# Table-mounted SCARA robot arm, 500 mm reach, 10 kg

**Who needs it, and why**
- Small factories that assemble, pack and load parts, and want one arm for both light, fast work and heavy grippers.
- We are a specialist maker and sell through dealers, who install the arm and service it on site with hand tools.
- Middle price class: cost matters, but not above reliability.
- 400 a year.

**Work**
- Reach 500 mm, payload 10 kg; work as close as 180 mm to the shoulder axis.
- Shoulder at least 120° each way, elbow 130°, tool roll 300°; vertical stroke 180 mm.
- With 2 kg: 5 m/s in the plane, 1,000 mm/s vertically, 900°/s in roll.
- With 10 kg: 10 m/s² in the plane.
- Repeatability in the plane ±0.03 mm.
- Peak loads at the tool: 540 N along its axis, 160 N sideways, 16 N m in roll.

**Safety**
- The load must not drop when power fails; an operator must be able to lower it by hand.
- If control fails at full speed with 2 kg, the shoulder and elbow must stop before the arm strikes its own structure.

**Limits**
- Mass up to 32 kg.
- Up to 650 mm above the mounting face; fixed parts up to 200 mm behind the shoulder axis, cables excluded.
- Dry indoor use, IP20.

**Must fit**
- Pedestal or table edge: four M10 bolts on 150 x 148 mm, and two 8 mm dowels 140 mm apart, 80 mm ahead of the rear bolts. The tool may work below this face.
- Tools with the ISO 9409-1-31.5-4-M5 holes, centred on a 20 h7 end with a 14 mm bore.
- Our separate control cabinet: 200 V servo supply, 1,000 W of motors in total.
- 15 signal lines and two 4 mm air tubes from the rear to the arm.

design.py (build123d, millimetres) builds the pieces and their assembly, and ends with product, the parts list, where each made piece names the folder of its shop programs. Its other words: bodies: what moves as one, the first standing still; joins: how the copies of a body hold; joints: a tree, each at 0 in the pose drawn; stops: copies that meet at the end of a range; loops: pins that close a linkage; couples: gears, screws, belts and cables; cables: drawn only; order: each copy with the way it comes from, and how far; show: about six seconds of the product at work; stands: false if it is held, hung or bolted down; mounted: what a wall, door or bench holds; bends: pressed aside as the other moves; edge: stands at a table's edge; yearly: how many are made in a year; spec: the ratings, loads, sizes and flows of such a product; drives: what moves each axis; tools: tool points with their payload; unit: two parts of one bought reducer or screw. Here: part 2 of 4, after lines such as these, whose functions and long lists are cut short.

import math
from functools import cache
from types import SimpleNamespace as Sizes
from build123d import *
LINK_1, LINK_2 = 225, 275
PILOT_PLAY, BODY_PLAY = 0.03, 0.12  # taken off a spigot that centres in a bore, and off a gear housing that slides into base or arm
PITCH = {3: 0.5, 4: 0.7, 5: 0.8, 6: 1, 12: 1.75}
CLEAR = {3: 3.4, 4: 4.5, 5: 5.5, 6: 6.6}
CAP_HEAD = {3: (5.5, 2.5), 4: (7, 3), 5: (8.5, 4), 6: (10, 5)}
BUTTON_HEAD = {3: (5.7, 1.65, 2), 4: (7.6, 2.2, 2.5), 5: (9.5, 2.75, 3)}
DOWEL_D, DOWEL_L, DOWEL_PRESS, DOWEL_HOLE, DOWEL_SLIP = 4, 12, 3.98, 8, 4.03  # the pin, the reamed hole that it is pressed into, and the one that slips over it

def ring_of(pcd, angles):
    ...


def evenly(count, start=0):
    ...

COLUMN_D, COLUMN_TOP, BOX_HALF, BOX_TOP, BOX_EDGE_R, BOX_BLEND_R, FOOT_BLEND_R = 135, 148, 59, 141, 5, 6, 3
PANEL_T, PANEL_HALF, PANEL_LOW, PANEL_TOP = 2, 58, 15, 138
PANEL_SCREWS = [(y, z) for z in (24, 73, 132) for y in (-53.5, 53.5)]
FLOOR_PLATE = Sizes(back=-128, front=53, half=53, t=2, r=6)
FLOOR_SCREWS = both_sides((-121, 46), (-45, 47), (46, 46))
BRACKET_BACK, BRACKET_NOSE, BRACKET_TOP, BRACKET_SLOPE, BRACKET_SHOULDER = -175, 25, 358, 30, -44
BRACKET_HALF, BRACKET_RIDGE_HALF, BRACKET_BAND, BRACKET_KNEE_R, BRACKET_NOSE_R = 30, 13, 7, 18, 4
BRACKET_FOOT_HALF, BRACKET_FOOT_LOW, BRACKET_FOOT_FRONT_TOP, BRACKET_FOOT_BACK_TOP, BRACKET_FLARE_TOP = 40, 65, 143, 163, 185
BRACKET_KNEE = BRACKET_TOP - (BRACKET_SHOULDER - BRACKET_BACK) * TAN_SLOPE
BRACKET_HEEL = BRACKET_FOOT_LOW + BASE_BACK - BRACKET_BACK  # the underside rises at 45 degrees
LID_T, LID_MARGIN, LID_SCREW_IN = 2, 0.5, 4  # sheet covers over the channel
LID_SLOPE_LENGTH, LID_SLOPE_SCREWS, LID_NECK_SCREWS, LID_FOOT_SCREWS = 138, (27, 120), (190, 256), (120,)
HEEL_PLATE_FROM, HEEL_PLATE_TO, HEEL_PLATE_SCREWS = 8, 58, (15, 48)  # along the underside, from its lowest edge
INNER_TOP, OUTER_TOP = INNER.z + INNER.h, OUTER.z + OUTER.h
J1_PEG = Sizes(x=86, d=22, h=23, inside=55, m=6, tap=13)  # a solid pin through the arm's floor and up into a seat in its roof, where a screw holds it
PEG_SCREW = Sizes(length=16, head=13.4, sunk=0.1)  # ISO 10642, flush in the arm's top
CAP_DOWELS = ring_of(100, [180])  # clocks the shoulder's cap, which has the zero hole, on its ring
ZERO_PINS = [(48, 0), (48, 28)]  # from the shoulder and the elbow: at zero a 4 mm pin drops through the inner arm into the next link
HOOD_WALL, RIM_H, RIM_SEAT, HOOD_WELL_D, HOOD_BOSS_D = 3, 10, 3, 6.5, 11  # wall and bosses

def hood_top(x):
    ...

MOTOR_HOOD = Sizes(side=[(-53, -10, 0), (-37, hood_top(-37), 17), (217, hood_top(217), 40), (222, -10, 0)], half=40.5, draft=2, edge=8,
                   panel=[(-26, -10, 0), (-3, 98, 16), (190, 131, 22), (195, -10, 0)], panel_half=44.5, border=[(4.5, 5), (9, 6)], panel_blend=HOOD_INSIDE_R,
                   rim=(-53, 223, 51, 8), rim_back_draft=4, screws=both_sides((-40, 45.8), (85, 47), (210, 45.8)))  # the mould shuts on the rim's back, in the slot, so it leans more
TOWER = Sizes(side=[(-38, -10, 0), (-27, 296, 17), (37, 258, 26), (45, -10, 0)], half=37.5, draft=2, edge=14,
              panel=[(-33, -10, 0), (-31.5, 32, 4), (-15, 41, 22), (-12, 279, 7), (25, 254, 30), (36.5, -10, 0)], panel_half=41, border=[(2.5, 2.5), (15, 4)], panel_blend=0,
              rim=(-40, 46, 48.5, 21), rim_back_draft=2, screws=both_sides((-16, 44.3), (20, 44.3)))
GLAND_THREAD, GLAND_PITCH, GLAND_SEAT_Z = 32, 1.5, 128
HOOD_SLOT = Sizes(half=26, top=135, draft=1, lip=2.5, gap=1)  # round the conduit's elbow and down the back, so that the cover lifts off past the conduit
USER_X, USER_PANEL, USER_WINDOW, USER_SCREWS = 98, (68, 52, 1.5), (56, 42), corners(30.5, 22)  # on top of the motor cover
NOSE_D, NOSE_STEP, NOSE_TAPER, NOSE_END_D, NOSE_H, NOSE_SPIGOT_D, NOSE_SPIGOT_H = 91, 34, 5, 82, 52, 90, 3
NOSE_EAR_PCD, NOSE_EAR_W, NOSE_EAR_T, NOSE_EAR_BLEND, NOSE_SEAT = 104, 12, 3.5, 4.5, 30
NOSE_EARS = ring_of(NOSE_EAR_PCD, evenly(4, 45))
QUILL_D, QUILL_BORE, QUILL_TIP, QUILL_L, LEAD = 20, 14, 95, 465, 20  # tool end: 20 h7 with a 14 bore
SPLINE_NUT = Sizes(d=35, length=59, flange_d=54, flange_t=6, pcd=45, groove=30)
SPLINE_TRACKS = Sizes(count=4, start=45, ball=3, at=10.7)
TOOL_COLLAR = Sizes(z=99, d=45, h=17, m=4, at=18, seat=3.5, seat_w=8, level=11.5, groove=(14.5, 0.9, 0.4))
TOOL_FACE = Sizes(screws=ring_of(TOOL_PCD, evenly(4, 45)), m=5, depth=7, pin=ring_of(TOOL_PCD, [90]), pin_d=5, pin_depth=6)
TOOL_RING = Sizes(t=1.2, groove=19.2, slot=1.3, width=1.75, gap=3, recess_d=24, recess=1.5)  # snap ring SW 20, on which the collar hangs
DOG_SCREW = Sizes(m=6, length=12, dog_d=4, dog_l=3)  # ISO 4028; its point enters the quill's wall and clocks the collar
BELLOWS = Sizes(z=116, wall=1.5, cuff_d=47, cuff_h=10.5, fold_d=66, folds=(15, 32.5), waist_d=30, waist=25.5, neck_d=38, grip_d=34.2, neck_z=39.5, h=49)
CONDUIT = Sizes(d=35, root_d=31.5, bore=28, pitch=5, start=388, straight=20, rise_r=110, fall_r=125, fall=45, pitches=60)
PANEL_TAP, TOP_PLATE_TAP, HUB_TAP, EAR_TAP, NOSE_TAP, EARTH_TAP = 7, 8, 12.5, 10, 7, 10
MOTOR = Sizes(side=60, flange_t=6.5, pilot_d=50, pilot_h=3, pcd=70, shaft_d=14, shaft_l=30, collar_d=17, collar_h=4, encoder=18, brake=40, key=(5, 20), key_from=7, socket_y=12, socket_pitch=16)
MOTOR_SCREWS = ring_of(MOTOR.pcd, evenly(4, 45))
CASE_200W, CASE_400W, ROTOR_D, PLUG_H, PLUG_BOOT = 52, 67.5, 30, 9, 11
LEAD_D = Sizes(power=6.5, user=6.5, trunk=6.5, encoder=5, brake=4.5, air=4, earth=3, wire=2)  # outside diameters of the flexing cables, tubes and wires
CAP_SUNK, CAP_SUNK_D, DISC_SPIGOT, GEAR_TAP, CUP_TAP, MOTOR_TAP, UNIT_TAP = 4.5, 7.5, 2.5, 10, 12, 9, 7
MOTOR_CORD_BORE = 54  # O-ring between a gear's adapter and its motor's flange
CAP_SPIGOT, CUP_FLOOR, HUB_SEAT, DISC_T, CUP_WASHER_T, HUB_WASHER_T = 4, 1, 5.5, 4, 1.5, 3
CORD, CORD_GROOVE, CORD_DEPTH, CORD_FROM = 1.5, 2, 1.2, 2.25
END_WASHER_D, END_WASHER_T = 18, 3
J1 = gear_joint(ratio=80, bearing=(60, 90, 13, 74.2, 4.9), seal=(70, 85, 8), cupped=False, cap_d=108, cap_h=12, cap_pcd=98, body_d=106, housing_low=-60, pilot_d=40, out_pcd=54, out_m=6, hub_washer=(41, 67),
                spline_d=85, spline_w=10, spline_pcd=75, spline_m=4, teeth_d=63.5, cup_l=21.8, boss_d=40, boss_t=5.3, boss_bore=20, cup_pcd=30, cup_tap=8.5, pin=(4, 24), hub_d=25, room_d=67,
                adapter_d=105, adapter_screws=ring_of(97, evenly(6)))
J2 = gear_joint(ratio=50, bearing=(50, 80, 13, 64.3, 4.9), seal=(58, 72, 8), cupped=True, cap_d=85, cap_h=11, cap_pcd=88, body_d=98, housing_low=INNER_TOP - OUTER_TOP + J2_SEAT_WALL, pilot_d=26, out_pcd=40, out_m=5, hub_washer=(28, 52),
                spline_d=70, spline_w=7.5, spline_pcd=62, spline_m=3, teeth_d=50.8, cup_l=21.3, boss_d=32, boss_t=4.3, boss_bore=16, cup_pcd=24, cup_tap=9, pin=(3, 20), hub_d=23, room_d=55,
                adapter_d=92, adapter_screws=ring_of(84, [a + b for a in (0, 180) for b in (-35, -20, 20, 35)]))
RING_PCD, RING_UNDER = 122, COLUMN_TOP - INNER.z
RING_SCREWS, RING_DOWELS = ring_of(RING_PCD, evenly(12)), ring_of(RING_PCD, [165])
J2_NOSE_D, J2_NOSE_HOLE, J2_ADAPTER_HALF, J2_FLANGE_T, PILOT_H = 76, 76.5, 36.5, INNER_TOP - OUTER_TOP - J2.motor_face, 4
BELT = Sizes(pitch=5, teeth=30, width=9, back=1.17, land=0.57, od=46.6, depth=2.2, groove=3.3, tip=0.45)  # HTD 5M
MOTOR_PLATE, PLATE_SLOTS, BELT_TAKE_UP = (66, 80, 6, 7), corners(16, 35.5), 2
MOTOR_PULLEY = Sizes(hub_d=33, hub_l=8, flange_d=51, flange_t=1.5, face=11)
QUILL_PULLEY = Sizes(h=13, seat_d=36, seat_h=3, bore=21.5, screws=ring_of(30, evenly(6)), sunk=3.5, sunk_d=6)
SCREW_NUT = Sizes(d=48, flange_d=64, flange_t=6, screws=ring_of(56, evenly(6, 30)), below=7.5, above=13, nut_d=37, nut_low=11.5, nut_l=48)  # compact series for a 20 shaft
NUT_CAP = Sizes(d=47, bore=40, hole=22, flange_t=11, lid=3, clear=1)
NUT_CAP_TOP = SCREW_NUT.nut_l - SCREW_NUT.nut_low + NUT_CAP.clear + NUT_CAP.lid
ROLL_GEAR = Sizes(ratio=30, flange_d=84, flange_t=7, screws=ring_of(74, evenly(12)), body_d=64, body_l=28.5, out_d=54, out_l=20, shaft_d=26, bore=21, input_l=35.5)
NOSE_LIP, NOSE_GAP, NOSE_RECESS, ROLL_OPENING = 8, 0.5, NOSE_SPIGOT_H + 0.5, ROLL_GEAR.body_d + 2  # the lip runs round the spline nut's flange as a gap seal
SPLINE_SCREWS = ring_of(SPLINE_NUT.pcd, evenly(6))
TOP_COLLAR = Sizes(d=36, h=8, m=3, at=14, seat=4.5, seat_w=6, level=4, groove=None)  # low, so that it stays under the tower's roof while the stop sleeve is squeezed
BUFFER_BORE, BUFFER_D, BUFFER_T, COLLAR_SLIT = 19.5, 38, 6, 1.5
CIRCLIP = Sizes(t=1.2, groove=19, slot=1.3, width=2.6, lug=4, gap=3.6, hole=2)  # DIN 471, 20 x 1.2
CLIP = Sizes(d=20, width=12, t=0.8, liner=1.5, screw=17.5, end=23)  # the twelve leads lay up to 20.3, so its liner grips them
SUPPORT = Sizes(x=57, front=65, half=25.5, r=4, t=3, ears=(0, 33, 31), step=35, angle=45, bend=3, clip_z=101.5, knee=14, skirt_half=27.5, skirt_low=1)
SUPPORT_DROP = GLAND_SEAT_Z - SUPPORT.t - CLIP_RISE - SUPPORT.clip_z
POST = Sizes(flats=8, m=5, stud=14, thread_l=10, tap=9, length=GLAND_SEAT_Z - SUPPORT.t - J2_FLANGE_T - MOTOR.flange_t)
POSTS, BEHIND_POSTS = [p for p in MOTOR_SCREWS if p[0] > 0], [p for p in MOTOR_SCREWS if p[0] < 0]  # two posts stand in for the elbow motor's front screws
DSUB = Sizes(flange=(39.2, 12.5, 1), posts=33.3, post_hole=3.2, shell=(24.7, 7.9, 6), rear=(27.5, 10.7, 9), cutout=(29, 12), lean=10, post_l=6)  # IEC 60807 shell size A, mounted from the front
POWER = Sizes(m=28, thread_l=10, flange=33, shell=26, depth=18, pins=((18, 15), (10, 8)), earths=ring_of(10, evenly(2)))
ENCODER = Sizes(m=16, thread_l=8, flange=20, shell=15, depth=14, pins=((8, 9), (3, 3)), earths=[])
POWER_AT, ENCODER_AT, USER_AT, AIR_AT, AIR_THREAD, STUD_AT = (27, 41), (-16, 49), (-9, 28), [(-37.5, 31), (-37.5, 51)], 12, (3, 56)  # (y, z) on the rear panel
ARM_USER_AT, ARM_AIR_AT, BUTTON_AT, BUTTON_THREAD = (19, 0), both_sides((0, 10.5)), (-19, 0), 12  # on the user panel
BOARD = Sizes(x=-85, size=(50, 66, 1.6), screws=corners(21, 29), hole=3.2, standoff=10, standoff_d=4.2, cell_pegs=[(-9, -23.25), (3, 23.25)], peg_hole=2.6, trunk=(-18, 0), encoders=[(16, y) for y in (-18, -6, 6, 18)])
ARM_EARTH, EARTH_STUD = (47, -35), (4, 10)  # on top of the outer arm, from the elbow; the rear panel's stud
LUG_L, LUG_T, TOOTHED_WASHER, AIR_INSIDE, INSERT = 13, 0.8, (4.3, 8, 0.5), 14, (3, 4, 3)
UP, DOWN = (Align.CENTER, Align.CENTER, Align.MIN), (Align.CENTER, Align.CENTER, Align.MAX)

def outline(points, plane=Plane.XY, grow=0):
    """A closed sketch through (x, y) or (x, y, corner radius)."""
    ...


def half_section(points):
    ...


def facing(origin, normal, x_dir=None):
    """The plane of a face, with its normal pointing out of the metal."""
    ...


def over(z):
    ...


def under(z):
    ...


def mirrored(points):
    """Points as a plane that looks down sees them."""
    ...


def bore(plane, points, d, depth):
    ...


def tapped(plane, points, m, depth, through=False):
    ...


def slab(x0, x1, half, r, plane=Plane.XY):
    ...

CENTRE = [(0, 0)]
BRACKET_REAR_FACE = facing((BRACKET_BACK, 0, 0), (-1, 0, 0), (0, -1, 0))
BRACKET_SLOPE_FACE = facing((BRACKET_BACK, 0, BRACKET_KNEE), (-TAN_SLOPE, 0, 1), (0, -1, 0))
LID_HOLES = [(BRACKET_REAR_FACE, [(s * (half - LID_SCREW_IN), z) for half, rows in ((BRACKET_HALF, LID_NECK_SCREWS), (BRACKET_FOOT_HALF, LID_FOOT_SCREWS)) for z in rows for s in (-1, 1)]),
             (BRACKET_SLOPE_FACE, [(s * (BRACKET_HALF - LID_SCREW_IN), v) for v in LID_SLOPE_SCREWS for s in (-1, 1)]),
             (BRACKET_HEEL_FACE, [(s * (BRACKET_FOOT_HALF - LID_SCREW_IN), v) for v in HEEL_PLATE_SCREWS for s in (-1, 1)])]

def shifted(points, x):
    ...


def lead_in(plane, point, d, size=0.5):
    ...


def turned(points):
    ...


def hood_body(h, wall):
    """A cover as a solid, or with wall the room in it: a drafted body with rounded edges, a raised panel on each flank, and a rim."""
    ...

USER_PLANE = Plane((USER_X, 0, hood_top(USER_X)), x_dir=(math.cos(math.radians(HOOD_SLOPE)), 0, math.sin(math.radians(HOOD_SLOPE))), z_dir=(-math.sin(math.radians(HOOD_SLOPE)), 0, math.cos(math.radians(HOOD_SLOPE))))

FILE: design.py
@cache
def motor_cover_solids():
    """The motor cover's outside, its room with the lip round the slot's end, and the pins that form its openings."""
    s = HOOD_SLOT
    with BuildPart() as room:
        add(hood_body(MOTOR_HOOD, HOOD_WALL))
        with Locations((0, 0, GLAND_SEAT_Z + s.gap)):
            Cone(s.half + s.lip, s.half + s.lip + 1, 8, align=UP, mode=Mode.SUBTRACT)
    with BuildPart() as pins:
        with BuildSketch(over(-1)):
            SlotCenterPoint((MOTOR_HOOD.rim[0], 0), (0, 0), 2 * (s.half + (s.top + 1) * math.tan(math.radians(s.draft))))
        extrude(amount=s.top + 3, taper=s.draft)
        extrude(slab(USER_X - USER_WINDOW[0] / 2, USER_X + USER_WINDOW[0] / 2, USER_WINDOW[1] / 2, 6, over(hood_top(USER_X) - 8)), 14, taper=1)
        with Locations(*[(x, y, RIM_SEAT) for x, y in MOTOR_HOOD.screws]):
            Cylinder(CLEAR[3] / 2, RIM_SEAT, align=DOWN)
    return hood_body(MOTOR_HOOD, 0), room.part, pins.part


@cache
def tower_cover_solids():
    with BuildPart() as pins:
        with Locations(*[(x, y, RIM_SEAT) for x, y in TOWER.screws]):
            Cylinder(CLEAR[3] / 2, RIM_SEAT, align=DOWN)
    return hood_body(TOWER, 0), hood_body(TOWER, HOOD_WALL), pins.part


def shell_of(outside, room, pins):
    with BuildPart() as cover:
        add(outside)
        add(room, mode=Mode.SUBTRACT)
        add(pins, mode=Mode.SUBTRACT)
    return cover.part


def make_motor_cover():
    with BuildPart() as cover:
        add(shell_of(*motor_cover_solids()))
        bore(USER_PLANE, USER_SCREWS, INSERT[1], HOOD_WALL + 1)  # for heat-set inserts
    return cover.part


def make_tower_cover():
    return shell_of(*tower_cover_solids())


# ---------------------------------------------------------------- made parts of the shoulder and elbow gears
def cord_groove(g):
    """For the O-ring on the spigot that presses the bearing's outer ring, upward."""
    spigot, floor = g.bearing[1] / 2 - PILOT_PLAY / 2, g.bearing[1] / 2 - CORD_DEPTH
    low, high = g.cord_z - CORD_GROOVE / 2, g.cord_z + CORD_GROOVE / 2
    return [(spigot, low), (floor, low), (floor, high), (spigot, high)]


def housing_section(g, groove=True):
    seat, body, spline = g.bearing[1] / 2, g.body_d / 2 - BODY_PLAY / 2, g.spline_d / 2
    relief = g.bearing[3] / 2 + 1.5  # the shoulder touches the outer ring only
    inside = [(relief, g.bearing_low), (relief, g.cup_face - 1), (g.room_d / 2, g.cup_face - 1), (g.room_d / 2, g.spline_seat), (spline, g.spline_seat), (spline, g.housing_low, 0.4), (body, g.housing_low, 1)]
    if g.cupped:
        spigot = seat - PILOT_PLAY / 2
        return inside + [(body, g.housing_top, 0.5), (spigot, g.housing_top), *cord_groove(g) * groove, (spigot, g.bearing_low, 0.3)]
    return inside + [(body, RING_UNDER), (COLUMN_D / 2, RING_UNDER, 0.5), (COLUMN_D / 2, g.housing_top, 0.5), (seat, g.housing_top, 0.6), (seat, g.bearing_low)]


def gear_housing(g):
    with BuildPart() as housing:
        revolve(half_section(housing_section(g)), Axis.Z)
        tapped(under(g.spline_seat), g.spline_screws, g.spline_m, GEAR_TAP)
        tapped(under(g.housing_low), mirrored(g.adapter_screws), 4, GEAR_TAP)
        if g.cupped:
            bore(under(g.housing_low), g.cap_screws, CLEAR[4], g.housing_top - g.housing_low)
            bore(under(g.housing_low), g.cap_screws, CAP_SUNK_D, CAP_SUNK)
        else:
            tapped(over(g.housing_top), g.cap_screws, 4, GEAR_TAP)
            bore(over(g.housing_top), RING_SCREWS, CLEAR[6], g.housing_top - RING_UNDER)
            bore(over(g.housing_top), RING_DOWELS, DOWEL_SLIP, g.housing_top - RING_UNDER)
            bore(over(g.housing_top), CAP_DOWELS, DOWEL_PRESS, DOWEL_HOLE)
    return housing.part


def cap_section(g, groove=True):
    seat, seal, throat, neck = g.bearing[1] / 2, g.seal[1] / 2, g.bearing[3] / 2 + 2, g.cap_d / 2
    floor, body, spigot = g.cap_top - g.seal[2] - 0.5, g.body_d / 2 - BODY_PLAY / 2, seat - PILOT_PLAY / 2
    inside = [(neck, g.cap_top, 0.5), (seal, g.cap_top, 0.5), (seal, floor), (throat, floor), (throat, g.bearing_top)]
    if g.cupped:
        return inside + [(seat, g.bearing_top), (seat, g.cap_end, 0.6), (body, g.cap_end, 0.5), (body, g.neck_low, 0.5), (neck, g.neck_low)]
    return inside + [(spigot, g.bearing_top, 0.3), *cord_groove(g) * groove, (spigot, g.cap_end), (neck, g.cap_end, 0.3)]


def bearing_cap(g):
    with BuildPart() as cap:
        revolve(half_section(cap_section(g)), Axis.Z)
        if g.cupped:
            tapped(under(g.cap_end), g.cap_screws, 4, CUP_TAP)
        else:
            bore(over(g.cap_top), g.cap_screws, CLEAR[4], g.cap_h)
            bore(over(g.cap_top), g.cap_screws, CAP_SUNK_D, CAP_SUNK)
            bore(over(g.cap_top), ZERO_PINS[:1], DOWEL_SLIP, DOWEL_HOLE)
            bore(over(g.cap_top), CAP_DOWELS, DOWEL_SLIP, g.cap_h)
    return cap.part


def hub_section(g, grinding_stock=0):
    pilot, land, seat = g.pilot_d / 2 - PILOT_PLAY / 2, g.seal[0] / 2 + grinding_stock, g.bearing[0] / 2 + grinding_stock
    return [(0, PILOT_H), (0, g.hub_end), (seat, g.hub_end, 0.6 + grinding_stock), (seat, g.bearing_top), (land, g.bearing_top, 0.3 + grinding_stock), (land, 0, 1 + grinding_stock), (pilot, 0), (pilot, PILOT_H, 0.6)]


def output_hub(g):
    with BuildPart() as hub:
        revolve(half_section(hub_section(g)), Axis.Z)
        tapped(over(0), g.out_screws, g.out_m, HUB_TAP)
        bore(over(0), g.out_dowel, DOWEL_PRESS, DOWEL_HOLE)
        tapped(under(g.hub_end), g.cup_screws, g.spline_m, g.cup_tap)
        bore(under(g.hub_end), mirrored(g.cup_pins), g.pin_slip, g.pin_depth)
    return hub.part


def disc_section(g):
    spigot, body, low = g.boss_bore / 2 - PILOT_PLAY / 2, g.bearing[0] / 2 - PILOT_PLAY / 2, g.cup_face - DISC_SPIGOT
    return [(0, g.disc_top), (0, low), (spigot, low, 0.4), (spigot, g.cup_face), (g.boss_d / 2, g.cup_face), (g.boss_d / 2, g.cup_face + 0.5), (g.seal[0] / 2, g.cup_face + 0.5, 0.3),
            (g.seal[0] / 2, g.bearing_low, 0.3), (body, g.bearing_low), (body, g.disc_top, 0.5)]


def clamp_disc(g):
    """A thick plug in the bearing's bore, whose lip clamps the inner ring against the hub. It centres the flexspline, and four dowels take the torque."""
    with BuildPart() as disc:
        revolve(half_section(disc_section(g)), Axis.Z)
        bore(over(g.disc_top), g.cup_screws, CLEAR[g.spline_m], g.disc_top - g.cup_face)
        bore(over(g.disc_top), g.cup_pins, g.pin_press, g.disc_top - g.cup_face)
    return disc.part


def washer_ring(bore_d, d, screws, m, t):
    """One hard washer under a whole circle of screw heads."""
    with BuildPart() as washer:
        with BuildSketch():
            Circle(d / 2)
            Circle(bore_d / 2, mode=Mode.SUBTRACT)
            with Locations(*screws):
                Circle(CLEAR[m] / 2, mode=Mode.SUBTRACT)
        extrude(amount=t)
    return washer.part


def cup_washer(g):
    return washer_ring(g.boss_bore, g.boss_d, g.cup_screws, g.spline_m, CUP_WASHER_T)


def hub_washer(g):
    return washer_ring(*g.hub_washer, g.out_screws, g.out_m, HUB_WASHER_T)


def adapter_section(g):
    top = g.housing_low - (0.2 if g is J2 else 0)  # the elbow's adapter seats on the arm, not on the housing
    spline, groove, pilot = g.spline_d / 2, g.spline_d / 2 + CORD_GROOVE, MOTOR.pilot_d / 2
    inside = [(groove, top), (groove, g.housing_low - CORD_DEPTH), (spline, g.housing_low - CORD_DEPTH, 0.3), (spline, g.adapter_floor), (pilot, g.adapter_floor), (pilot, g.motor_face, 0.5)]
    if g is J2:
        return inside + [(g.adapter_d / 2, g.motor_face, 0.5), (g.adapter_d / 2, INNER_TOP - OUTER_TOP), (J2_NOSE_D / 2, INNER_TOP - OUTER_TOP), (J2_NOSE_D / 2, top, 0.3)]
    return inside + [(g.adapter_d / 2, g.motor_face, 1), (g.adapter_d / 2, top, 0.5)]


def motor_adapter(g):
    with BuildPart() as adapter:
        revolve(half_section(adapter_section(g)), Axis.Z)
        bore(under(g.motor_face), mirrored(g.adapter_screws), CLEAR[4], g.housing_low - g.motor_face)
        tapped(under(g.motor_face), MOTOR_SCREWS, 5, MOTOR_TAP)
        with BuildSketch(over(g.motor_face)):
            Circle(MOTOR_CORD_BORE / 2 + CORD_GROOVE)
            Circle(MOTOR_CORD_BORE / 2, mode=Mode.SUBTRACT)
        extrude(amount=CORD_DEPTH, mode=Mode.SUBTRACT)
        if g is J2:
            with Locations(*[(0, side * (J2_ADAPTER_HALF + 10), g.motor_face) for side in (-1, 1)]):  # flats, to clear the cover
                Box(g.adapter_d, 20, J2_FLANGE_T + 0.5, align=UP, mode=Mode.SUBTRACT)
    return adapter.part


def make_j1_ring():
    return gear_housing(J1)


def make_j2_housing():
    return gear_housing(J2)


def make_j1_bearing_cap():
    return bearing_cap(J1)


def make_j2_bearing_cap():
    return bearing_cap(J2)


def make_j1_hub():
    return output_hub(J1)


def make_j2_hub():
    return output_hub(J2)


def make_j1_clamp_disc():
    return clamp_disc(J1)


def make_j2_clamp_disc():
    return clamp_disc(J2)


def make_j1_flexspline_washer():
    return cup_washer(J1)


def make_j2_flexspline_washer():
    return cup_washer(J2)


def make_j1_hub_washer():
    return hub_washer(J1)


def make_j2_hub_washer():
    return hub_washer(J2)


def make_j1_motor_adapter():
    return motor_adapter(J1)


def make_j2_motor_adapter():
    return motor_adapter(J2)


def make_end_washer():
    with BuildPart() as washer:
        Cylinder(END_WASHER_D / 2, END_WASHER_T, align=UP)
        Hole(CLEAR[5] / 2)
    return washer.part


# ---------------------------------------------------------------- made parts of the quill's drives
def make_motor_plate():
    """Slides in its slots to tighten the belt."""
    long, wide, t, r = MOTOR_PLATE
    with BuildPart() as plate:
        with BuildSketch():
            RectangleRounded(long, wide, r)
            Circle(MOTOR.pilot_d / 2, mode=Mode.SUBTRACT)  # 60 mm servo flange
            with Locations(*PLATE_SLOTS):
                SlotCenterToCenter(2 * BELT_TAKE_UP, CLEAR[4], mode=Mode.SUBTRACT)
        extrude(amount=t)
        lead_in(over(t), (0, 0), MOTOR.pilot_d)
        tapped(over(t), MOTOR_SCREWS, 5, t, through=True)
    return plate.part


def tooth_gap():
    """The HTD gap on the x axis: the centre of its round root, and the centre of the tip radius on its +y side, which touches root and rim."""
    root, out, apart = BELT.od / 2 - BELT.depth + BELT.groove / 2, BELT.od / 2 - BELT.tip, BELT.groove / 2 + BELT.tip
    x = (root ** 2 + out ** 2 - apart ** 2) / (2 * root)
    return Vector(root, 0), Vector(x, math.sqrt(out ** 2 - x ** 2))


def pulley_teeth():
    root, tip = tooth_gap()
    rim, flank, bottom = tip.normalized() * (BELT.od / 2), tip + (root - tip).normalized() * BELT.tip, root - Vector(BELT.groove / 2, 0)
    other, step = lambda p: Vector(p.X, -p.Y), 360 / BELT.teeth
    with BuildSketch() as teeth:
        with BuildLine():
            for angle in evenly(BELT.teeth):
                at = lambda p: p.rotate(Axis.Z, angle)
                RadiusArc(at(other(rim)), at(other(flank)), -BELT.tip)
                ThreePointArc(at(other(flank)), at(bottom), at(flank))
                RadiusArc(at(flank), at(rim), -BELT.tip)
                RadiusArc(at(rim), at(other(rim).rotate(Axis.Z, step)), -BELT.od / 2)
        make_face()
    return teeth.sketch


def quill_pulley_section():
    p = QUILL_PULLEY
    return [(p.bore / 2, p.h), (p.bore / 2, p.seat_h), (p.seat_d / 2, p.seat_h), (p.seat_d / 2, 0, 0.4), (BELT.od / 2, 0), (BELT.od / 2, p.h)]


def make_quill_pulley():
    """HTD 5M, 30 teeth."""
    p = QUILL_PULLEY
    with BuildPart() as pulley:
        extrude(pulley_teeth(), p.h, dir=(0, 0, 1))
        Hole(p.bore / 2)
        bore(under(0), CENTRE, p.seat_d, p.seat_h)
        lead_in(under(0), (0, 0), p.seat_d, 0.4)
        bore(over(p.h), p.screws, CLEAR[3], p.h)
        bore(over(p.h), p.screws, p.sunk_d, p.sunk)
    return pulley.part


def nose_section(ears=0):
    room, seat, lip, throat = ROLL_GEAR.flange_d / 2 + 0.25, ROLL_GEAR.body_d / 2, -NOSE_H + NOSE_LIP, SPLINE_NUT.flange_d / 2 + NOSE_GAP
    spigot, body = NOSE_SPIGOT_D / 2 - BODY_PLAY / 2, NOSE_D / 2  # the nose lines itself up on the quill before its screws are tightened
    flange = [(body, -NOSE_EAR_T), (ears, -NOSE_EAR_T), (ears, 0)] if ears else [(body, 0)]
    return [(room, NOSE_SPIGOT_H, 0.4), (room, -NOSE_SEAT), (seat, -NOSE_SEAT, 0.6), (seat, lip), (throat, lip), (throat, -NOSE_H, 0.5), (NOSE_END_D / 2, -NOSE_H, 1.5),
            (NOSE_END_D / 2, -NOSE_STEP - NOSE_TAPER), (body, -NOSE_STEP), *flange, (spigot, 0), (spigot, NOSE_SPIGOT_H, 0.5)]


def nose_ears():
    with BuildSketch() as ears:
        Circle(NOSE_D / 2)
        for turn in (45, -45):
            SlotCenterToCenter(NOSE_EAR_PCD, NOSE_EAR_W, rotation=turn)
        fillet([v for v in ears.vertices() if abs(math.hypot(v.X, v.Y) - NOSE_D / 2) < 0.01 and min(abs(v.X), abs(v.Y)) > 1], NOSE_EAR_BLEND)
        Circle(NOSE_D / 2 - 2, mode=Mode.SUBTRACT)
    return ears.sketch


def make_nose_housing():
    with BuildPart() as nose:
        revolve(half_section(nose_section()), Axis.Z)
        extrude(nose_ears(), -NOSE_EAR_T)
        bore(over(0), NOSE_EARS, CLEAR[4], NOSE_EAR_T)
        tapped(over(-NOSE_SEAT), ROLL_GEAR.screws, 3, NOSE_TAP)
    return nose.part


def nut_cap_section():
    c, n = NUT_CAP, SCREW_NUT
    seat, roof, heads = n.d / 2 + BODY_PLAY / 2, NUT_CAP_TOP - c.lid, n.flange_t + c.flange_t
    return [(seat, n.flange_t, 0.4), (n.flange_d / 2, n.flange_t, 0.4), (n.flange_d / 2, heads, 0.4), (c.d / 2, heads), (c.d / 2, NUT_CAP_TOP, 0.5), (c.hole / 2, NUT_CAP_TOP, 0.3), (c.hole / 2, roof),
            (c.bore / 2, roof), (c.bore / 2, n.above + 0.5), (seat, n.above + 0.5)]


def make_nut_cap():
    """Stands over the turning screw nut and takes the quill's buffer, so that the nut stays free to lift the quill off its stop."""
    with BuildPart() as cap:
        revolve(half_section(nut_cap_section()), Axis.Z)
        bore(under(SCREW_NUT.flange_t), SCREW_NUT.screws, CLEAR[4], NUT_CAP.flange_t)
    return cap.part


def collar_section(c, groove=True):
    r, ring = c.d / 2, TOOL_RING
    if not c.groove:
        return [(QUILL_D / 2, c.h, 0.3), (QUILL_D / 2, 0, 0.3), (r, 0, 0.5), (r, c.h, 0.5)]
    z, wide, deep = c.groove
    line = [(r, z), (r - deep, z), (r - deep, z + wide), (r, z + wide)]
    return [(QUILL_D / 2, c.h, 0.5), (QUILL_D / 2, ring.recess, 0.1), (ring.recess_d / 2, ring.recess), (ring.recess_d / 2, 0), (r, 0, 1), *line * groove, (r, c.h, 0.5)]


def collar_seat(c):
    return facing((c.at, c.seat, c.level), (0, 1, 0))


DOG_FACE = facing((-TOOL_COLLAR.d / 2, 0, TOOL_COLLAR.level), (-1, 0, 0))


def clamp_collar(c):
    with BuildPart() as collar:
        revolve(half_section(collar_section(c)), Axis.Z)
        Box(c.d, COLLAR_SLIT, c.h, align=(Align.MIN, Align.CENTER, Align.MIN), mode=Mode.SUBTRACT)
        with BuildSketch(collar_seat(c)):  # the head's seat, open to the outside
            SlotCenterPoint((c.d / 2, 0), (0, 0), c.seat_w)
        extrude(amount=c.d, mode=Mode.SUBTRACT)
        bore(collar_seat(c), CENTRE, CLEAR[c.m], c.seat)
        tapped(collar_seat(c), CENTRE, c.m, c.d, through=True)
    return collar.part


def make_tool_collar():
    with BuildPart() as collar:
        add(clamp_collar(TOOL_COLLAR))
        tapped(under(0), TOOL_FACE.screws, TOOL_FACE.m, TOOL_FACE.depth)
        bore(under(0), TOOL_FACE.pin, TOOL_FACE.pin_d, TOOL_FACE.pin_depth)
        tapped(DOG_FACE, CENTRE, DOG_SCREW.m, TOOL_COLLAR.d / 2, through=True)
    return collar.part


def make_top_collar():
    return clamp_collar(TOP_COLLAR)


def bellows_lines():
    """Outside and inside of the bellows, from the cuff up. Its two folds can't follow the stroke: it is a guard over the pinch between collar and spline nut, and stays on the nut."""
    b, (low, high) = BELLOWS, BELLOWS.folds
    cuff, fold, waist, neck, grip = b.cuff_d / 2, b.fold_d / 2, b.waist_d / 2, b.neck_d / 2, b.grip_d / 2
    outside = [(cuff, 0), (cuff, b.cuff_h), (fold, low - 0.5), (fold, low + 0.5), (waist, b.waist - 0.5), (waist, b.waist + 0.5), (fold, high - 0.5), (fold, high + 0.5), (neck, b.neck_z), (neck, b.h)]
    inside = [(cuff - 2.5, 0), (cuff - 2.5, b.cuff_h + 0.5), (fold - 2 * b.wall, low), (waist - b.wall, b.waist - b.wall), (waist - b.wall, b.waist + b.wall), (fold - 2 * b.wall, high), (grip, b.neck_z - 1), (grip, b.h)]
    return outside, inside


def make_bellows():
    outside, inside = bellows_lines()
    return turned(outside + inside[::-1])


def floor_plate_flat():
    p = FLOOR_PLATE
    with BuildSketch() as flat:
        add(slab(p.back, p.front, p.half, p.r))
        with Locations(*FLOOR_SCREWS):
            Circle(CLEAR[3] / 2, mode=Mode.SUBTRACT)
    return flat.sketch


def make_floor_plate():
    with BuildPart() as plate:
        extrude(floor_plate_flat(), FLOOR_PLATE.t)
        bore(over(FLOOR_PLATE.t), shifted(BOARD.screws, BOARD.x), BOARD.standoff_d, FLOOR_PLATE.t)
    return plate.part


def dsub_posts(at, across=False):
    return [(at[0] + s * DSUB.posts / 2 * (not across), at[1] + s * DSUB.posts / 2 * across) for s in (-1, 1)]


def d_shape(long, wide, plane=Plane.XY, r=2):
    """The outline of a D-sub's shell; long is measured over its rounded corners."""
    lean = math.radians(DSUB.lean)
    x = long / 2 - r + r / math.tan(math.pi / 4 - lean / 2)
    return outline([(-x + wide * math.tan(lean), -wide / 2, r), (x - wide * math.tan(lean), -wide / 2, r), (x, wide / 2, r), (-x, wide / 2, r)], plane)


def rear_panel_flat():
    """In (y, z): it frames the foot of the bracket."""
    notch, low = BRACKET_FOOT_HALF + 1, BRACKET_FOOT_LOW - 1
    with BuildSketch() as flat:
        add(outline([(-PANEL_HALF, PANEL_LOW + 2, 3), (PANEL_HALF, PANEL_LOW + 2, 3), (PANEL_HALF, PANEL_TOP, 4), (notch, PANEL_TOP, 2), (notch, low, 1), (-notch, low, 1), (-notch, PANEL_TOP, 2), (-PANEL_HALF, PANEL_TOP, 4)]))
        for points, d in ((PANEL_SCREWS, CLEAR[3]), ([POWER_AT], POWER.m + 0.3), ([ENCODER_AT], ENCODER.m + 0.3), (AIR_AT, AIR_THREAD + 0.3)):
            with Locations(*points):
                Circle(d / 2, mode=Mode.SUBTRACT)
        with Locations(Location(USER_AT, 180)):
            add(d_shape(*DSUB.cutout), mode=Mode.SUBTRACT)
    return flat.sketch


def make_rear_panel():
    with BuildPart() as panel:
        extrude(rear_panel_flat(), PANEL_T)
        bore(over(PANEL_T), dsub_posts(USER_AT), DSUB.post_hole, PANEL_T)
        bore(over(PANEL_T), [STUD_AT], EARTH_STUD[0], PANEL_T)
    return panel.part


def user_panel_flat():
    with BuildSketch() as flat:
        RectangleRounded(*USER_PANEL[:2], 3)
        for points, d in ((USER_SCREWS, CLEAR[3]), (ARM_AIR_AT, AIR_THREAD + 0.3), ([BUTTON_AT], BUTTON_THREAD + 0.3)):
            with Locations(*points):
                Circle(d / 2, mode=Mode.SUBTRACT)
        with Locations(Location(ARM_USER_AT, 90)):
            add(d_shape(*DSUB.cutout), mode=Mode.SUBTRACT)
    return flat.sketch


def make_user_panel():
    with BuildPart() as panel:
        extrude(user_panel_flat(), USER_PANEL[2])
        bore(over(USER_PANEL[2]), dsub_posts(ARM_USER_AT, True), DSUB.post_hole, USER_PANEL[2])
    return panel.part

def lid_neck():
    """The upright leg of the bracket's lid as (y, z), up to its bend: wide over the foot, narrow along the neck."""
    wide, narrow = BRACKET_FOOT_HALF - LID_MARGIN, BRACKET_HALF - LID_MARGIN
    right = [(wide, BRACKET_HEEL + 1, 2), (wide, BRACKET_FOOT_BACK_TOP - 1, 4), (narrow, BRACKET_FLARE_TOP - 5, 10), (narrow, BRACKET_KNEE - KNEE_TANGENT)]
    return right + [(-p[0], *p[1:]) for p in right[::-1]]


KNEE_TANGENT = BRACKET_KNEE_R * math.tan(math.radians(90 - BRACKET_SLOPE) / 2)


def make_bracket_lid():
    narrow, centre = BRACKET_HALF - LID_MARGIN, (BRACKET_BACK + BRACKET_KNEE_R, 0, BRACKET_KNEE - KNEE_TANGENT)
    with BuildPart() as lid:
        extrude(outline(lid_neck(), BRACKET_REAR_FACE), LID_T, dir=BRACKET_REAR_FACE.z_dir)
        revolve(slab(BRACKET_BACK - LID_T, BRACKET_BACK, narrow, 0, over(centre[2])), Axis(centre, (0, 1, 0)), 90 - BRACKET_SLOPE)
        extrude(outline([(-narrow, KNEE_TANGENT), (narrow, KNEE_TANGENT), (narrow, LID_SLOPE_LENGTH, 3), (-narrow, LID_SLOPE_LENGTH, 3)], BRACKET_SLOPE_FACE), LID_T, dir=BRACKET_SLOPE_FACE.z_dir)
        for face, holes in LID_HOLES[:2]:
            bore(face.offset(LID_T), holes, CLEAR[3], LID_T)
    return lid.part


def heel_plate_flat():
    wide = BRACKET_FOOT_HALF
    with BuildSketch() as flat:
        add(outline([(-wide, HEEL_PLATE_FROM, 2), (wide, HEEL_PLATE_FROM, 2), (wide, HEEL_PLATE_TO, 2), (-wide, HEEL_PLATE_TO, 2)]))
        with Locations(*LID_HOLES[2][1]):
            Circle(CLEAR[3] / 2, mode=Mode.SUBTRACT)
    return flat.sketch


def make_heel_plate():
    with BuildPart() as plate:
        extrude(heel_plate_flat(), LID_T)
    return plate.part


def support_corners():
    """Where the flats of the support's upper face would meet, along x."""
    s, turn = SUPPORT, math.radians(SUPPORT.angle)
    first = s.step + (s.bend + s.t) * math.tan(turn / 2)
    return first, first + SUPPORT_DROP / math.tan(turn)


HOOD_FOOT, HOOD_KNEE = MOTOR_HOOD.side[:2]
SKIRT_LEAN = math.atan2(HOOD_KNEE[0] - HOOD_FOOT[0], HOOD_KNEE[1] - HOOD_FOOT[1])  # of the motor cover's back, from upright
SKIRT_TURN, SKIRT_X = math.pi / 2 - SKIRT_LEAN, HOOD_FOOT[0] + (GLAND_SEAT_Z - HOOD_FOOT[1]) * math.tan(SKIRT_LEAN)
SKIRT_FROM, SKIRT_TO = (SUPPORT.knee + SUPPORT.t) * math.tan(SKIRT_TURN / 2), (GLAND_SEAT_Z - SUPPORT.skirt_low) / math.cos(SKIRT_LEAN)  # its flat part, from the corner


def make_cable_support():
    """Stands on two posts. It carries the conduit's elbow and the upper clip, and its skirt closes the slot in the motor cover's back."""
    s, (first, second), low = SUPPORT, support_corners(), -SUPPORT_DROP
    shift, knee = s.t * math.tan(math.radians(s.angle) / 2), SKIRT_X + SKIRT_FROM
    side = [(knee, 0), (first, 0, s.bend + s.t), (second, low, s.bend), (s.front, low), (s.front, low - s.t), (second - shift, low - s.t, s.bend + s.t), (first - shift, -s.t, s.bend), (knee, -s.t)]
    back = facing((SKIRT_X, 0, 0), (-math.cos(SKIRT_LEAN), 0, math.sin(SKIRT_LEAN)))  # its y runs down the skirt
    with BuildPart() as support:
        extrude(outline(side, Plane.XZ), s.half, both=True)
        fillet(support.edges().filter_by(Axis.Z).group_by(Axis.X)[-1], s.r)
        extrude(slab(*s.ears, s.r), s.t, dir=(0, 0, -1))
        revolve(support.faces().sort_by(Axis.X)[0], Axis((knee, 0, -s.knee - s.t), (0, -1, 0)), math.degrees(SKIRT_TURN))
        extrude(outline([(-s.half, SKIRT_FROM), (s.half, SKIRT_FROM), (s.skirt_half, SKIRT_TO, 1), (-s.skirt_half, SKIRT_TO, 1)], back), s.t, dir=-back.z_dir)
        bore(over(0), CENTRE, GLAND_THREAD + 0.3, s.t)
        bore(over(0), POSTS, CLEAR[POST.m], s.t)
        tapped(over(low), [(s.x, CLIP.screw)], 5, s.t, through=True)
    return support.part


def post_stud():
    """From the post's shoulder, which bears on the motor's flange, down."""
    return [(0, -POST.stud), (POST.m / 2, -POST.stud, 0.6), (POST.m / 2, 0)]


def make_support_post():
    with BuildPart() as post:
        extrude(hexagon(POST.flats, 0), POST.length)
        revolve(half_section([*post_stud(), (0, 0)]), Axis.Z)
        tapped(over(POST.length), CENTRE, POST.m, POST.tap)
    return post.part


def make_battery_board():
    with BuildPart() as board:
        with BuildSketch():
            Rectangle(*BOARD.size[:2])
            with Locations(*BOARD.screws):
                Circle(BOARD.hole / 2, mode=Mode.SUBTRACT)
            with Locations(*BOARD.cell_pegs):
                Circle(BOARD.peg_hole / 2, mode=Mode.SUBTRACT)
        extrude(amount=BOARD.size[2])
    return board.part


# ---------------------------------------------------------------- bought: screws and small parts
def hexagon(across_flats, z):
    return outline(ring_of(across_flats / math.cos(math.pi / 6), evenly(6)), over(z))


@cache
def cap_screw(m, length):
    head, key = CAP_HEAD[m]
    with BuildPart() as screw:
        revolve(half_section([(0, -length), (m / 2, -length, 0.6 * PITCH[m]), (m / 2, 0), (head / 2, 0), (head / 2, m, 0.1 * m), (0, m)]), Axis.Z)
        extrude(hexagon(key, m), -0.55 * m, mode=Mode.SUBTRACT)
    return screw.part


@cache
def button_screw(m, length):
    head, high, key = BUTTON_HEAD[m]
    with BuildPart() as screw:
        revolve(half_section([(0, -length), (m / 2, -length, 0.6 * PITCH[m]), (m / 2, 0), (head / 2, 0), (head / 2, 0.15 * high), (0.42 * head, 0.55 * high), (0.24 * head, high), (0, high)]), Axis.Z)
        extrude(hexagon(key, high), -0.7 * high, mode=Mode.SUBTRACT)
    return screw.part


@cache
def set_screw(m, length):
    with BuildPart() as screw:
        revolve(half_section([(0, -length), (m / 2, -length, 0.6 * PITCH[m]), (m / 2, 0), (0, 0)]), Axis.Z)
        extrude(hexagon(m / 2, 0), -0.4 * length, mode=Mode.SUBTRACT)
    return screw.part


@cache
def nut(m, across_flats, height):
    with BuildPart() as part:
        extrude(hexagon(across_flats, 0), height)
        Hole(m / 2)
    return part.part


@cache
def tube(bore_d, d, height):
    return turned([(bore_d / 2, 0), (d / 2, 0), (d / 2, height), (bore_d / 2, height)])


@cache
def dowel(d=DOWEL_D, length=DOWEL_L):
    return turned([(0, 0), (d / 2, 0, d / 10), (d / 2, length, d / 10), (0, length)])


def make_peg_screw():
    """Its zero is the top of its head."""
    m, s = J1_PEG.m, PEG_SCREW
    with BuildPart() as screw:
        revolve(half_section([(0, -s.length), (m / 2, -s.length, 0.6 * PITCH[m]), (m / 2, (m - s.head) / 2), (s.head / 2, 0), (0, 0)]), Axis.Z)
        extrude(hexagon(4, 0), -2.5, mode=Mode.SUBTRACT)
    return screw.part


def make_dog_screw():
    """Its zero is the shoulder above its point."""
    s = DOG_SCREW
    with BuildPart() as screw:
        revolve(half_section([(0, -s.dog_l), (s.dog_d / 2, -s.dog_l, 0.3), (s.dog_d / 2, 0), (s.m / 2, 0, 0.6 * PITCH[s.m]), (s.m / 2, s.length - s.dog_l), (0, s.length - s.dog_l)]), Axis.Z)
        extrude(hexagon(s.m / 2, s.length - s.dog_l), -3.5, mode=Mode.SUBTRACT)
    return screw.part


def make_tool_ring():
    r = TOOL_RING
    with BuildPart() as ring:
        add(tube(r.groove, r.groove + 2 * r.width, r.t))
        Box(r.groove, r.gap, r.t, align=(Align.MIN, Align.CENTER, Align.MIN), mode=Mode.SUBTRACT)
    return ring.part


def make_earth_stud():
    m, length = EARTH_STUD
    return turned([(0, 0), (m / 2, 0), (m / 2, length, 0.6 * PITCH[m]), (0, length)])


def make_cover_insert():
    m, d, length = INSERT
    return turned([(m / 2, -length), (d / 2, -length), (d / 2, 0), (m / 2, 0)])


def make_circlip():
    c, r = CIRCLIP, CIRCLIP.groove / 2
    across = (c.gap + c.lug) / 2
    with BuildPart() as ring:
        with BuildSketch():
            with Locations((0, 0.2 * c.width)):
                Circle(r + 0.8 * c.width)
            with Locations((0, -0.6 * r)):
                Rectangle(c.gap + 2 * c.lug, r + c.lug, align=(Align.CENTER, Align.MAX))
            Circle(r + c.lug, mode=Mode.INTERSECT)
            Circle(r, mode=Mode.SUBTRACT)
            Rectangle(c.gap, r + 2 * c.lug, align=(Align.CENTER, Align.MAX), mode=Mode.SUBTRACT)
            with Locations(*[(side * across, -math.sqrt((r + c.lug - c.hole) ** 2 - across ** 2)) for side in (-1, 1)]):
                Circle(c.hole / 2, mode=Mode.SUBTRACT)
        extrude(amount=c.t)
    return ring.part


def o_ring(bore_d):
    with BuildPart() as ring:
        Torus((bore_d + CORD) / 2, CORD / 2)
    return ring.part


def lip_seal(d, outside, w):
    """DIN 3760 A; the closed side lies on z = 0."""
    r, h = d / 2, (outside - d) / 2
    case = [(0.93, 0), (1, 0.1), (1, 0.9), (0.93, 1), (0.76, 1), (0.72, 0.95), (0.72, 0.28)]
    lip = [(0.3, 0.28), (0.25, 0.42), (0.3, 0.56), (0.4, 0.62), (0.4, 0.88), (0.3, 0.95), (0.23, 0.95), (0, 0.72), (0.2, 0.28), (0.22, 0)]
    return turned([(r + a * h, b * w) for a, b in case + lip])


# ---------------------------------------------------------------- bought: bearings and gears
def roller_outer_ring(g):
    _, d, w, circle, roller = g.bearing
    p, h = circle / 2 + 0.25, roller * 0.707
    return turned([(p, 0), (d / 2, 0, 0.05 * w), (d / 2, w, 0.05 * w), (p, w), (p, w / 2 + h), (p + h, w / 2), (p, w / 2 - h)])


def roller_inner_ring(g):
    d, _, w, circle, roller = g.bearing
    p, h = circle / 2, roller * 0.707
    return turned([(d / 2, 0, 0.05 * w), (p - 0.25, 0), (p - 0.25, w / 2 - h), (p, w / 2 - h), (p + h, w / 2), (p, w / 2 + h), (p - 0.25, w / 2 + h), (p - 0.25, w), (d / 2, w, 0.05 * w)])


def circular_spline(g):
    """Centred in the gear's housing; it centres the motor's adapter in turn."""
    with BuildPart() as ring:
        revolve(half_section([(0.501 * g.teeth_d, g.spline_low), (g.spline_d / 2 - 0.01, g.spline_low, 0.6), (g.spline_d / 2 - 0.01, g.spline_seat, 0.6), (0.501 * g.teeth_d, g.spline_seat)]), Axis.Z)
        bore(over(g.spline_seat), g.spline_screws, g.spline_m + 0.5, g.spline_w)
    return ring.part


def flexspline(g):
    r, t, boss, top = 0.4965 * g.teeth_d, 0.012 * g.teeth_d, g.boss_d / 2, g.cup_face
    with BuildPart() as cup:
        revolve(half_section([(g.boss_bore / 2, top), (boss, top), (boss, top - t / 2), (r - t / 2, top - t / 2, 3.5 * t), (r - t / 2, g.spline_seat + t), (r, g.spline_seat), (r, g.spline_low),
                              (r - 1.5 * t, g.spline_low), (r - 1.5 * t, top - 1.5 * t, 3 * t), (boss, top - 1.5 * t), (boss, top - g.boss_t), (g.boss_bore / 2, top - g.boss_t)]), Axis.Z)
        bore(over(top), g.cup_screws, g.spline_m + 0.5, g.boss_t)
        bore(over(top), g.cup_pins, g.pin_press, g.boss_t)
    return cup.part


def keyway():
    """Through a hub on a motor's shaft, DIN 6885."""
    Box(MOTOR.shaft_d / 2 + 2.3, MOTOR.key[0], 300, align=(Align.MIN, Align.CENTER, Align.CENTER), mode=Mode.SUBTRACT)


def wave_generator(g):
    """Its hub is ordered bored and lengthened to seat on the collar of the motor's shaft."""
    ball, track, cam, shaft = 0.07 * g.teeth_d, 0.41 * g.teeth_d, 0.475 * g.teeth_d, MOTOR.shaft_d / 2
    low, end, middle = g.spline_low + 0.3, g.motor_face + MOTOR.collar_h, g.spline_seat - g.spline_w / 2
    with BuildPart() as plug:
        revolve(half_section([(shaft, g.spline_seat), (shaft, end, 0.4), (g.hub_d / 2, end, 0.5), (g.hub_d / 2, low), (track - 0.4 * ball, low), (track - 0.4 * ball, middle), (track + 0.4 * ball, middle),
                              (track + 0.4 * ball, low), (cam, low), (cam, g.spline_seat, 0.5)]), Axis.Z)
        with Locations((0, 0, middle)), PolarLocations(track, 23):
            Sphere(ball / 2)
        keyway()
    return plug.part


def make_roll_gear_housing():
    """Closed hollow strain wave unit with its own seals, output down; its zero is the top of its flange.

    It is made to order. The stock size 17 has this housing, but its bore of 19 doesn't pass the quill, and the stock size 20 doesn't go into the nose."""
    r = ROLL_GEAR
    body, room, shaft = r.body_d / 2 - 0.01, r.out_d / 2 + 0.45, r.shaft_d / 2 + 0.45
    with BuildPart() as case:
        revolve(half_section([(shaft, r.body_l), (shaft, -2), (room, -2), (room, -8), (room + 2, -10), (room, -12), (room, 1 - r.out_l), (body, 1 - r.out_l, 0.8), (body, -r.flange_t),
                              (r.flange_d / 2, -r.flange_t, 0.4), (r.flange_d / 2, 0, 0.4), (body, 0), (body, r.body_l, 0.8)]), Axis.Z)
        bore(over(0), r.screws, 3.5, r.flange_t)
    return case.part


def make_roll_gear_output():
    r = ROLL_GEAR
    shaft, rim = r.shaft_d / 2 + 0.45, r.out_d / 2
    with BuildPart() as disc:
        revolve(half_section([(shaft, -2.3), (shaft, 2.5 - r.out_l), (SPLINE_NUT.d / 2, 2.5 - r.out_l), (SPLINE_NUT.d / 2, -r.out_l, 0.4), (rim, -r.out_l, 0.5), (rim, -12), (rim + 2.2, -10), (rim, -8), (rim, -2.3, 0.5)]), Axis.Z)
        tapped(under(-r.out_l), SPLINE_SCREWS, 3, UNIT_TAP, through=True)
    return disc.part


def make_roll_gear_input():
    r, end = ROLL_GEAR, QUILL_PULLEY.seat_d / 2 - 0.01
    with BuildPart() as shaft:
        revolve(half_section([(r.bore / 2, r.input_l, 0.5), (r.bore / 2, 3 - r.out_l), (r.shaft_d / 2, 3 - r.out_l), (r.shaft_d / 2, r.body_l + 0.4), (end, r.body_l + 0.4), (end, r.input_l, 0.4)]), Axis.Z)
        tapped(over(r.input_l), QUILL_PULLEY.screws, 3, UNIT_TAP - 1, through=True)
    return shaft.part


# ---------------------------------------------------------------- bought: the screw-spline unit
def make_quill():
    """Hollow shaft, ordered to length with both nuts: four ball tracks along it, a right-hand ball thread that runs out at the top, a ring's groove at each end, and a cross hole for the tool collar."""
    r, plain = QUILL_D / 2, 24
    turns = math.ceil((QUILL_L - plain) / LEAD)
    grooves = [p for z, c in ((TOOL_RING_TOP - TOOL_RING.slot - QUILL_TIP, TOOL_RING), (CIRCLIP_Z - QUILL_TIP, CIRCLIP)) for p in ((r, z), (c.groove / 2, z), (c.groove / 2, z + c.slot), (r, z + c.slot))]
    with BuildPart() as quill:
        revolve(half_section([(QUILL_BORE / 2, 0, 0.5), (r, 0, 0.5), *grooves, (r, QUILL_L, 0.5), (QUILL_BORE / 2, QUILL_L, 0.5)]), Axis.Z)
        bore(Pos(0, 0, TOOL_COLLAR.z - QUILL_TIP) * DOG_FACE.location, CENTRE, DOWEL_SLIP, TOOL_COLLAR.d / 2)
        with Locations((0, 0, -1)), PolarLocations(SPLINE_TRACKS.at, SPLINE_TRACKS.count, SPLINE_TRACKS.start):
            Cylinder(SPLINE_TRACKS.ball / 2, QUILL_L + 2, align=UP, mode=Mode.SUBTRACT)
        with BuildPart(mode=Mode.PRIVATE) as groove:
            sweep(outline([(r + 0.3, -1.6), (r + 0.3, 1.6), (r - 1.1, 0.5), (r - 1.1, -0.5)], Plane.XZ), Helix(LEAD, LEAD, r, mode=Mode.PRIVATE), is_frenet=True)
        with Locations(*[Location((0, 0, plain + k * LEAD), (0, 0, 20)) for k in range(turns)]):
            add(groove.part, mode=Mode.SUBTRACT)
    return quill.part


def make_screw_nut_ring():
    """The flanged outer ring of the rotary nut's angular contact bearing."""
    n = SCREW_NUT
    inside, body = n.nut_d / 2 + 0.2, n.d / 2 - 0.01
    tracks = [p for z in (8, -2) for p in ((inside, z + 2), (inside + 2, z), (inside, z - 2))]
    with BuildPart() as ring:
        revolve(half_section([(inside, n.above), *tracks, (inside, -n.below), (body, -n.below, 0.5), (body, 0), (n.flange_d / 2, 0, 0.4), (n.flange_d / 2, n.flange_t, 0.4), (body, n.flange_t), (body, n.above, 0.5)]), Axis.Z)
        bore(over(n.flange_t), n.screws, CLEAR[4], n.flange_t)
    return ring.part


def make_screw_nut():
    n, shaft, pilot = SCREW_NUT, QUILL_D / 2 + 0.05, QUILL_PULLEY.seat_d / 2 - 0.01
    body, top = n.nut_d / 2, n.nut_l - n.nut_low
    balls = [p for z in (-2, 8) for p in ((body, z - 2), (body + 2, z), (body, z + 2))]
    with BuildPart() as part:
        revolve(half_section([(shaft, top), (shaft, -n.nut_low), (pilot, -n.nut_low, 0.4), (pilot, 3.5 - n.nut_low), (body, 3.5 - n.nut_low), *balls, (body, top, 1)]), Axis.Z)
        tapped(under(-n.nut_low), QUILL_PULLEY.screws, 3, UNIT_TAP, through=True)
    return part.part


def make_spline_nut():
    """Its zero is the flange's seat on the roll gear."""
    n, shaft = SPLINE_NUT, QUILL_D / 2 + 0.05
    body, low = n.d / 2, 2 - n.length
    with BuildPart() as part:
        revolve(half_section([(shaft, 2, 0.5), (shaft, low), (body, low, 1), (body, -n.groove - 1), (body - 0.5, -n.groove - 0.5), (body, -n.groove), (body, -n.flange_t),
                              (n.flange_d / 2, -n.flange_t, 0.4), (n.flange_d / 2, 0, 0.8), (body - 0.01, 0), (body - 0.01, 2, 0.4)]), Axis.Z)
        with Locations((0, 0, low + 4)), PolarLocations(SPLINE_TRACKS.at, SPLINE_TRACKS.count, SPLINE_TRACKS.start):  # its rows of balls
            Cylinder(SPLINE_TRACKS.ball / 2 - 0.02, n.length - 8, align=UP)
        bore(over(0), SPLINE_SCREWS, CLEAR[3], n.flange_t)
    return part.part


# ---------------------------------------------------------------- bought: servo motors, pulleys and belts
def motor_outline(screw_channels):
    with BuildSketch() as shape:
        RectangleRounded(MOTOR.side, MOTOR.side, 7 if screw_channels else 5)
        if screw_channels:
            with PolarLocations(MOTOR.pcd / 2 + 5, 4, 45):
                SlotCenterToCenter(10, 10, mode=Mode.SUBTRACT)
    return shape.sketch


def plug_nose(kind, plane=Plane.XY):
    """Power is square, the brake narrow and long, the encoder round: none enters another's socket, and each has one corner or side cut off as its key."""
    if kind == "encoder":
        with BuildSketch() as nose:
            Circle(4.5)
            with Locations((3.5, 0)):
                Rectangle(2, 9, align=(Align.MIN, Align.CENTER), mode=Mode.SUBTRACT)
        return plane * nose.sketch
    x, y = {"power": (4, 4), "brake": (5, 2)}[kind]
    return outline([(-x, -y), (x, -y), (x, y - 2), (x - 2, y), (-x, y)], plane)


def socket_face(kind, length):
    """Where a plug seats on a motor that is so long up to its encoder. The sockets stand in a row at the rear end of its +x side, with the cables leaving toward -y."""
    z = -length - MOTOR.encoder / 2 + MOTOR.socket_pitch * ("encoder", "power", "brake").index(kind)
    return Plane((MOTOR.side / 2 + 3, MOTOR.socket_y, z), x_dir=(0, -1, 0), z_dir=(1, 0, 0))


def motor_section(top, length, sockets):
    """A length of the motor's body, with its sockets."""
    extrude(over(top) * motor_outline(True), -length)
    bore(over(top), CENTRE, ROTOR_D + 1, length - 3)
    for kind in sockets:
        face = socket_face(kind, -top if kind == "encoder" else length - top)
        extrude(slab(-6, 6, 6, 1, face), -4)
        extrude(plug_nose(kind, face), -3, mode=Mode.SUBTRACT)


def motor_case(length, sockets=("power",)):
    with BuildPart() as case:
        motor_section(0, length, sockets)
        extrude(motor_outline(False), -MOTOR.flange_t)
        revolve(half_section([(0, 0), (MOTOR.pilot_d / 2 - 0.01, 0), (MOTOR.pilot_d / 2 - 0.01, MOTOR.pilot_h, 0.5), (0, MOTOR.pilot_h)]), Axis.Z)
        bore(over(MOTOR.pilot_h), CENTRE, MOTOR.collar_d + 0.06, length + MOTOR.pilot_h)
        bore(over(0), MOTOR_SCREWS, CLEAR[5], MOTOR.flange_t)
    return case.part


def motor_rotor(length):
    m, shaft = MOTOR, MOTOR.shaft_d / 2
    with BuildPart() as rotor:
        revolve(half_section([(0, m.shaft_l), (0, -length), (m.collar_d / 2, -length), (m.collar_d / 2, 3.2 - length), (ROTOR_D / 2, 3.2 - length), (ROTOR_D / 2, -m.flange_t - 0.2),
                              (m.collar_d / 2, -m.flange_t - 0.2), (m.collar_d / 2, m.collar_h), (shaft, m.collar_h), (shaft, m.shaft_l, 0.5)]), Axis.Z)
        extrude(KEY_SEAT * key_outline(), m.key[0], mode=Mode.SUBTRACT)
        tapped(over(m.shaft_l), CENTRE, 5, 10, through=True)
    return rotor.part


def motor_back(top, length, sockets=("encoder",)):
    """Brake or encoder, behind the windings."""
    with BuildPart() as back:
        motor_section(top, length, sockets)
    return back.part


KEY_SEAT = Plane((MOTOR.shaft_d / 2 - 3, 0, MOTOR.key_from + MOTOR.key[1] / 2), x_dir=(0, 0, 1), z_dir=(1, 0, 0))


def key_outline():
    with BuildSketch() as key:
        SlotOverall(*MOTOR.key[::-1])
    return key.sketch


def make_shaft_key():
    with BuildPart() as key:
        extrude(key_outline(), MOTOR.key[0])
        chamfer(key.edges().group_by(Axis.Z)[0] + key.edges().group_by(Axis.Z)[-1], 0.3)
    return key.part


def servo_plug(kind):
    half = 4 if kind == "brake" else 6
    with BuildPart() as plug:
        extrude(slab(-6, 6, half, 2), PLUG_H)
        extrude(offset(plug_nose(kind), 0.02, kind=Kind.INTERSECTION, mode=Mode.PRIVATE), 2.8, dir=(0, 0, -1))  # its seal grips in the socket
        with Locations((5, 0, PLUG_H / 2)):
            Cylinder(getattr(LEAD_D, kind) / 2 + 1, PLUG_BOOT - 5, rotation=(0, 90, 0), align=UP)
    return plug.part


def make_motor_pulley():
    p = MOTOR_PULLEY
    with BuildPart() as pulley:
        Cylinder(p.hub_d / 2, p.hub_l, align=UP)
        with Locations((0, 0, p.hub_l), (0, 0, p.hub_l + p.flange_t + p.face)):
            Cylinder(p.flange_d / 2, p.flange_t, align=UP)
        extrude(over(p.hub_l + p.flange_t) * pulley_teeth(), p.face, dir=(0, 0, 1))
        Hole(MOTOR.shaft_d / 2)
        keyway()
        for turn in (0, 90):
            with Locations(Location((0, 0, p.hub_l / 2), (0, 0, turn)) * Rot(0, 90, 0)):
                Cylinder(2.5, p.hub_d, align=UP, mode=Mode.SUBTRACT)
    return pulley.part


def timing_belt(length):
    """Round two equal pulleys, the first at the origin and the second along x."""
    r = BELT.teeth * BELT.pitch / (2 * math.pi)
    run, wrap = length / 2 - math.pi * r, math.pi * r

    def spot(s, depth):
        back = s >= run + wrap
        s -= back * (run + wrap)
        x, y = (s, r - depth) if s < run else (run + (r - depth) * math.sin((s - run) / r), (r - depth) * math.cos((s - run) / r))
        return (run - x, -y) if back else (x, y)

    tooth = [(-1.7, 0), (-1.3, 1.3), (-0.6, 1.9), (0.6, 1.9), (1.3, 1.3), (1.7, 0)]
    with BuildPart() as belt:
        with BuildSketch(over(-BELT.width / 2)):
            with Locations((run / 2, 0)):
                SlotCenterToCenter(run, 2 * (r + BELT.back))
            Polygon(*[spot((k + 0.5) * BELT.pitch + u, BELT.land + depth) for k in range(length // BELT.pitch) for u, depth in tooth][::-1], align=None, mode=Mode.SUBTRACT)
        extrude(amount=BELT.width)
    return belt.part


# ---------------------------------------------------------------- bought: conduit, fittings and sockets
CONDUIT_L = (CONDUIT.pitches + 0.4) * CONDUIT.pitch
CONDUIT_CROWN = CONDUIT.start + CONDUIT.straight + CONDUIT.rise_r
FALL = math.radians(CONDUIT.fall)
FALL_END = (CONDUIT.rise_r + CONDUIT.fall_r * math.sin(FALL), CONDUIT_CROWN - CONDUIT.fall_r * (1 - math.cos(FALL)))
ELBOW_KNEE = FALL_END[1] - (LINK_1 - FALL_END[0]) * math.tan(FALL)


def conduit_station(s):
    """The plane across the conduit, s along it from the bracket."""
    c = CONDUIT
    rise = min(max(s - c.straight, 0) / c.rise_r, math.pi / 2)
    fall = min(max(s - c.straight - c.rise_r * math.pi / 2, 0) / c.fall_r, FALL)
    rest = max(s - c.straight - c.rise_r * math.pi / 2 - c.fall_r * FALL, 0)
    x = c.rise_r * (1 - math.cos(rise)) + c.fall_r * math.sin(fall) + rest * math.cos(FALL)
    z = c.start + min(s, c.straight) + c.rise_r * math.sin(rise) - c.fall_r * (1 - math.cos(fall)) - rest * math.sin(FALL)
    return Plane((x, 0, z), x_dir=(0, 1, 0), z_dir=(math.sin(rise + fall), 0, math.cos(rise + fall)))


def make_conduit():
    c = CONDUIT
    ribs = [((k + at) * c.pitch, d) for k in range(c.pitches + 1) for at, d in ((0, c.d), (0.4, c.d), (0.55, c.root_d), (0.85, c.root_d))][:-2]
    with BuildPart() as conduit:
        loft([Face(Wire.make_circle(d / 2, conduit_station(s))) for s, d in ribs], ruled=True, clean=False)
        loft([Face(Wire.make_circle(c.bore / 2, conduit_station(-1 + (CONDUIT_L + 2) * k / 30))) for k in range(31)], ruled=True, clean=False, mode=Mode.SUBTRACT)
    return conduit.part
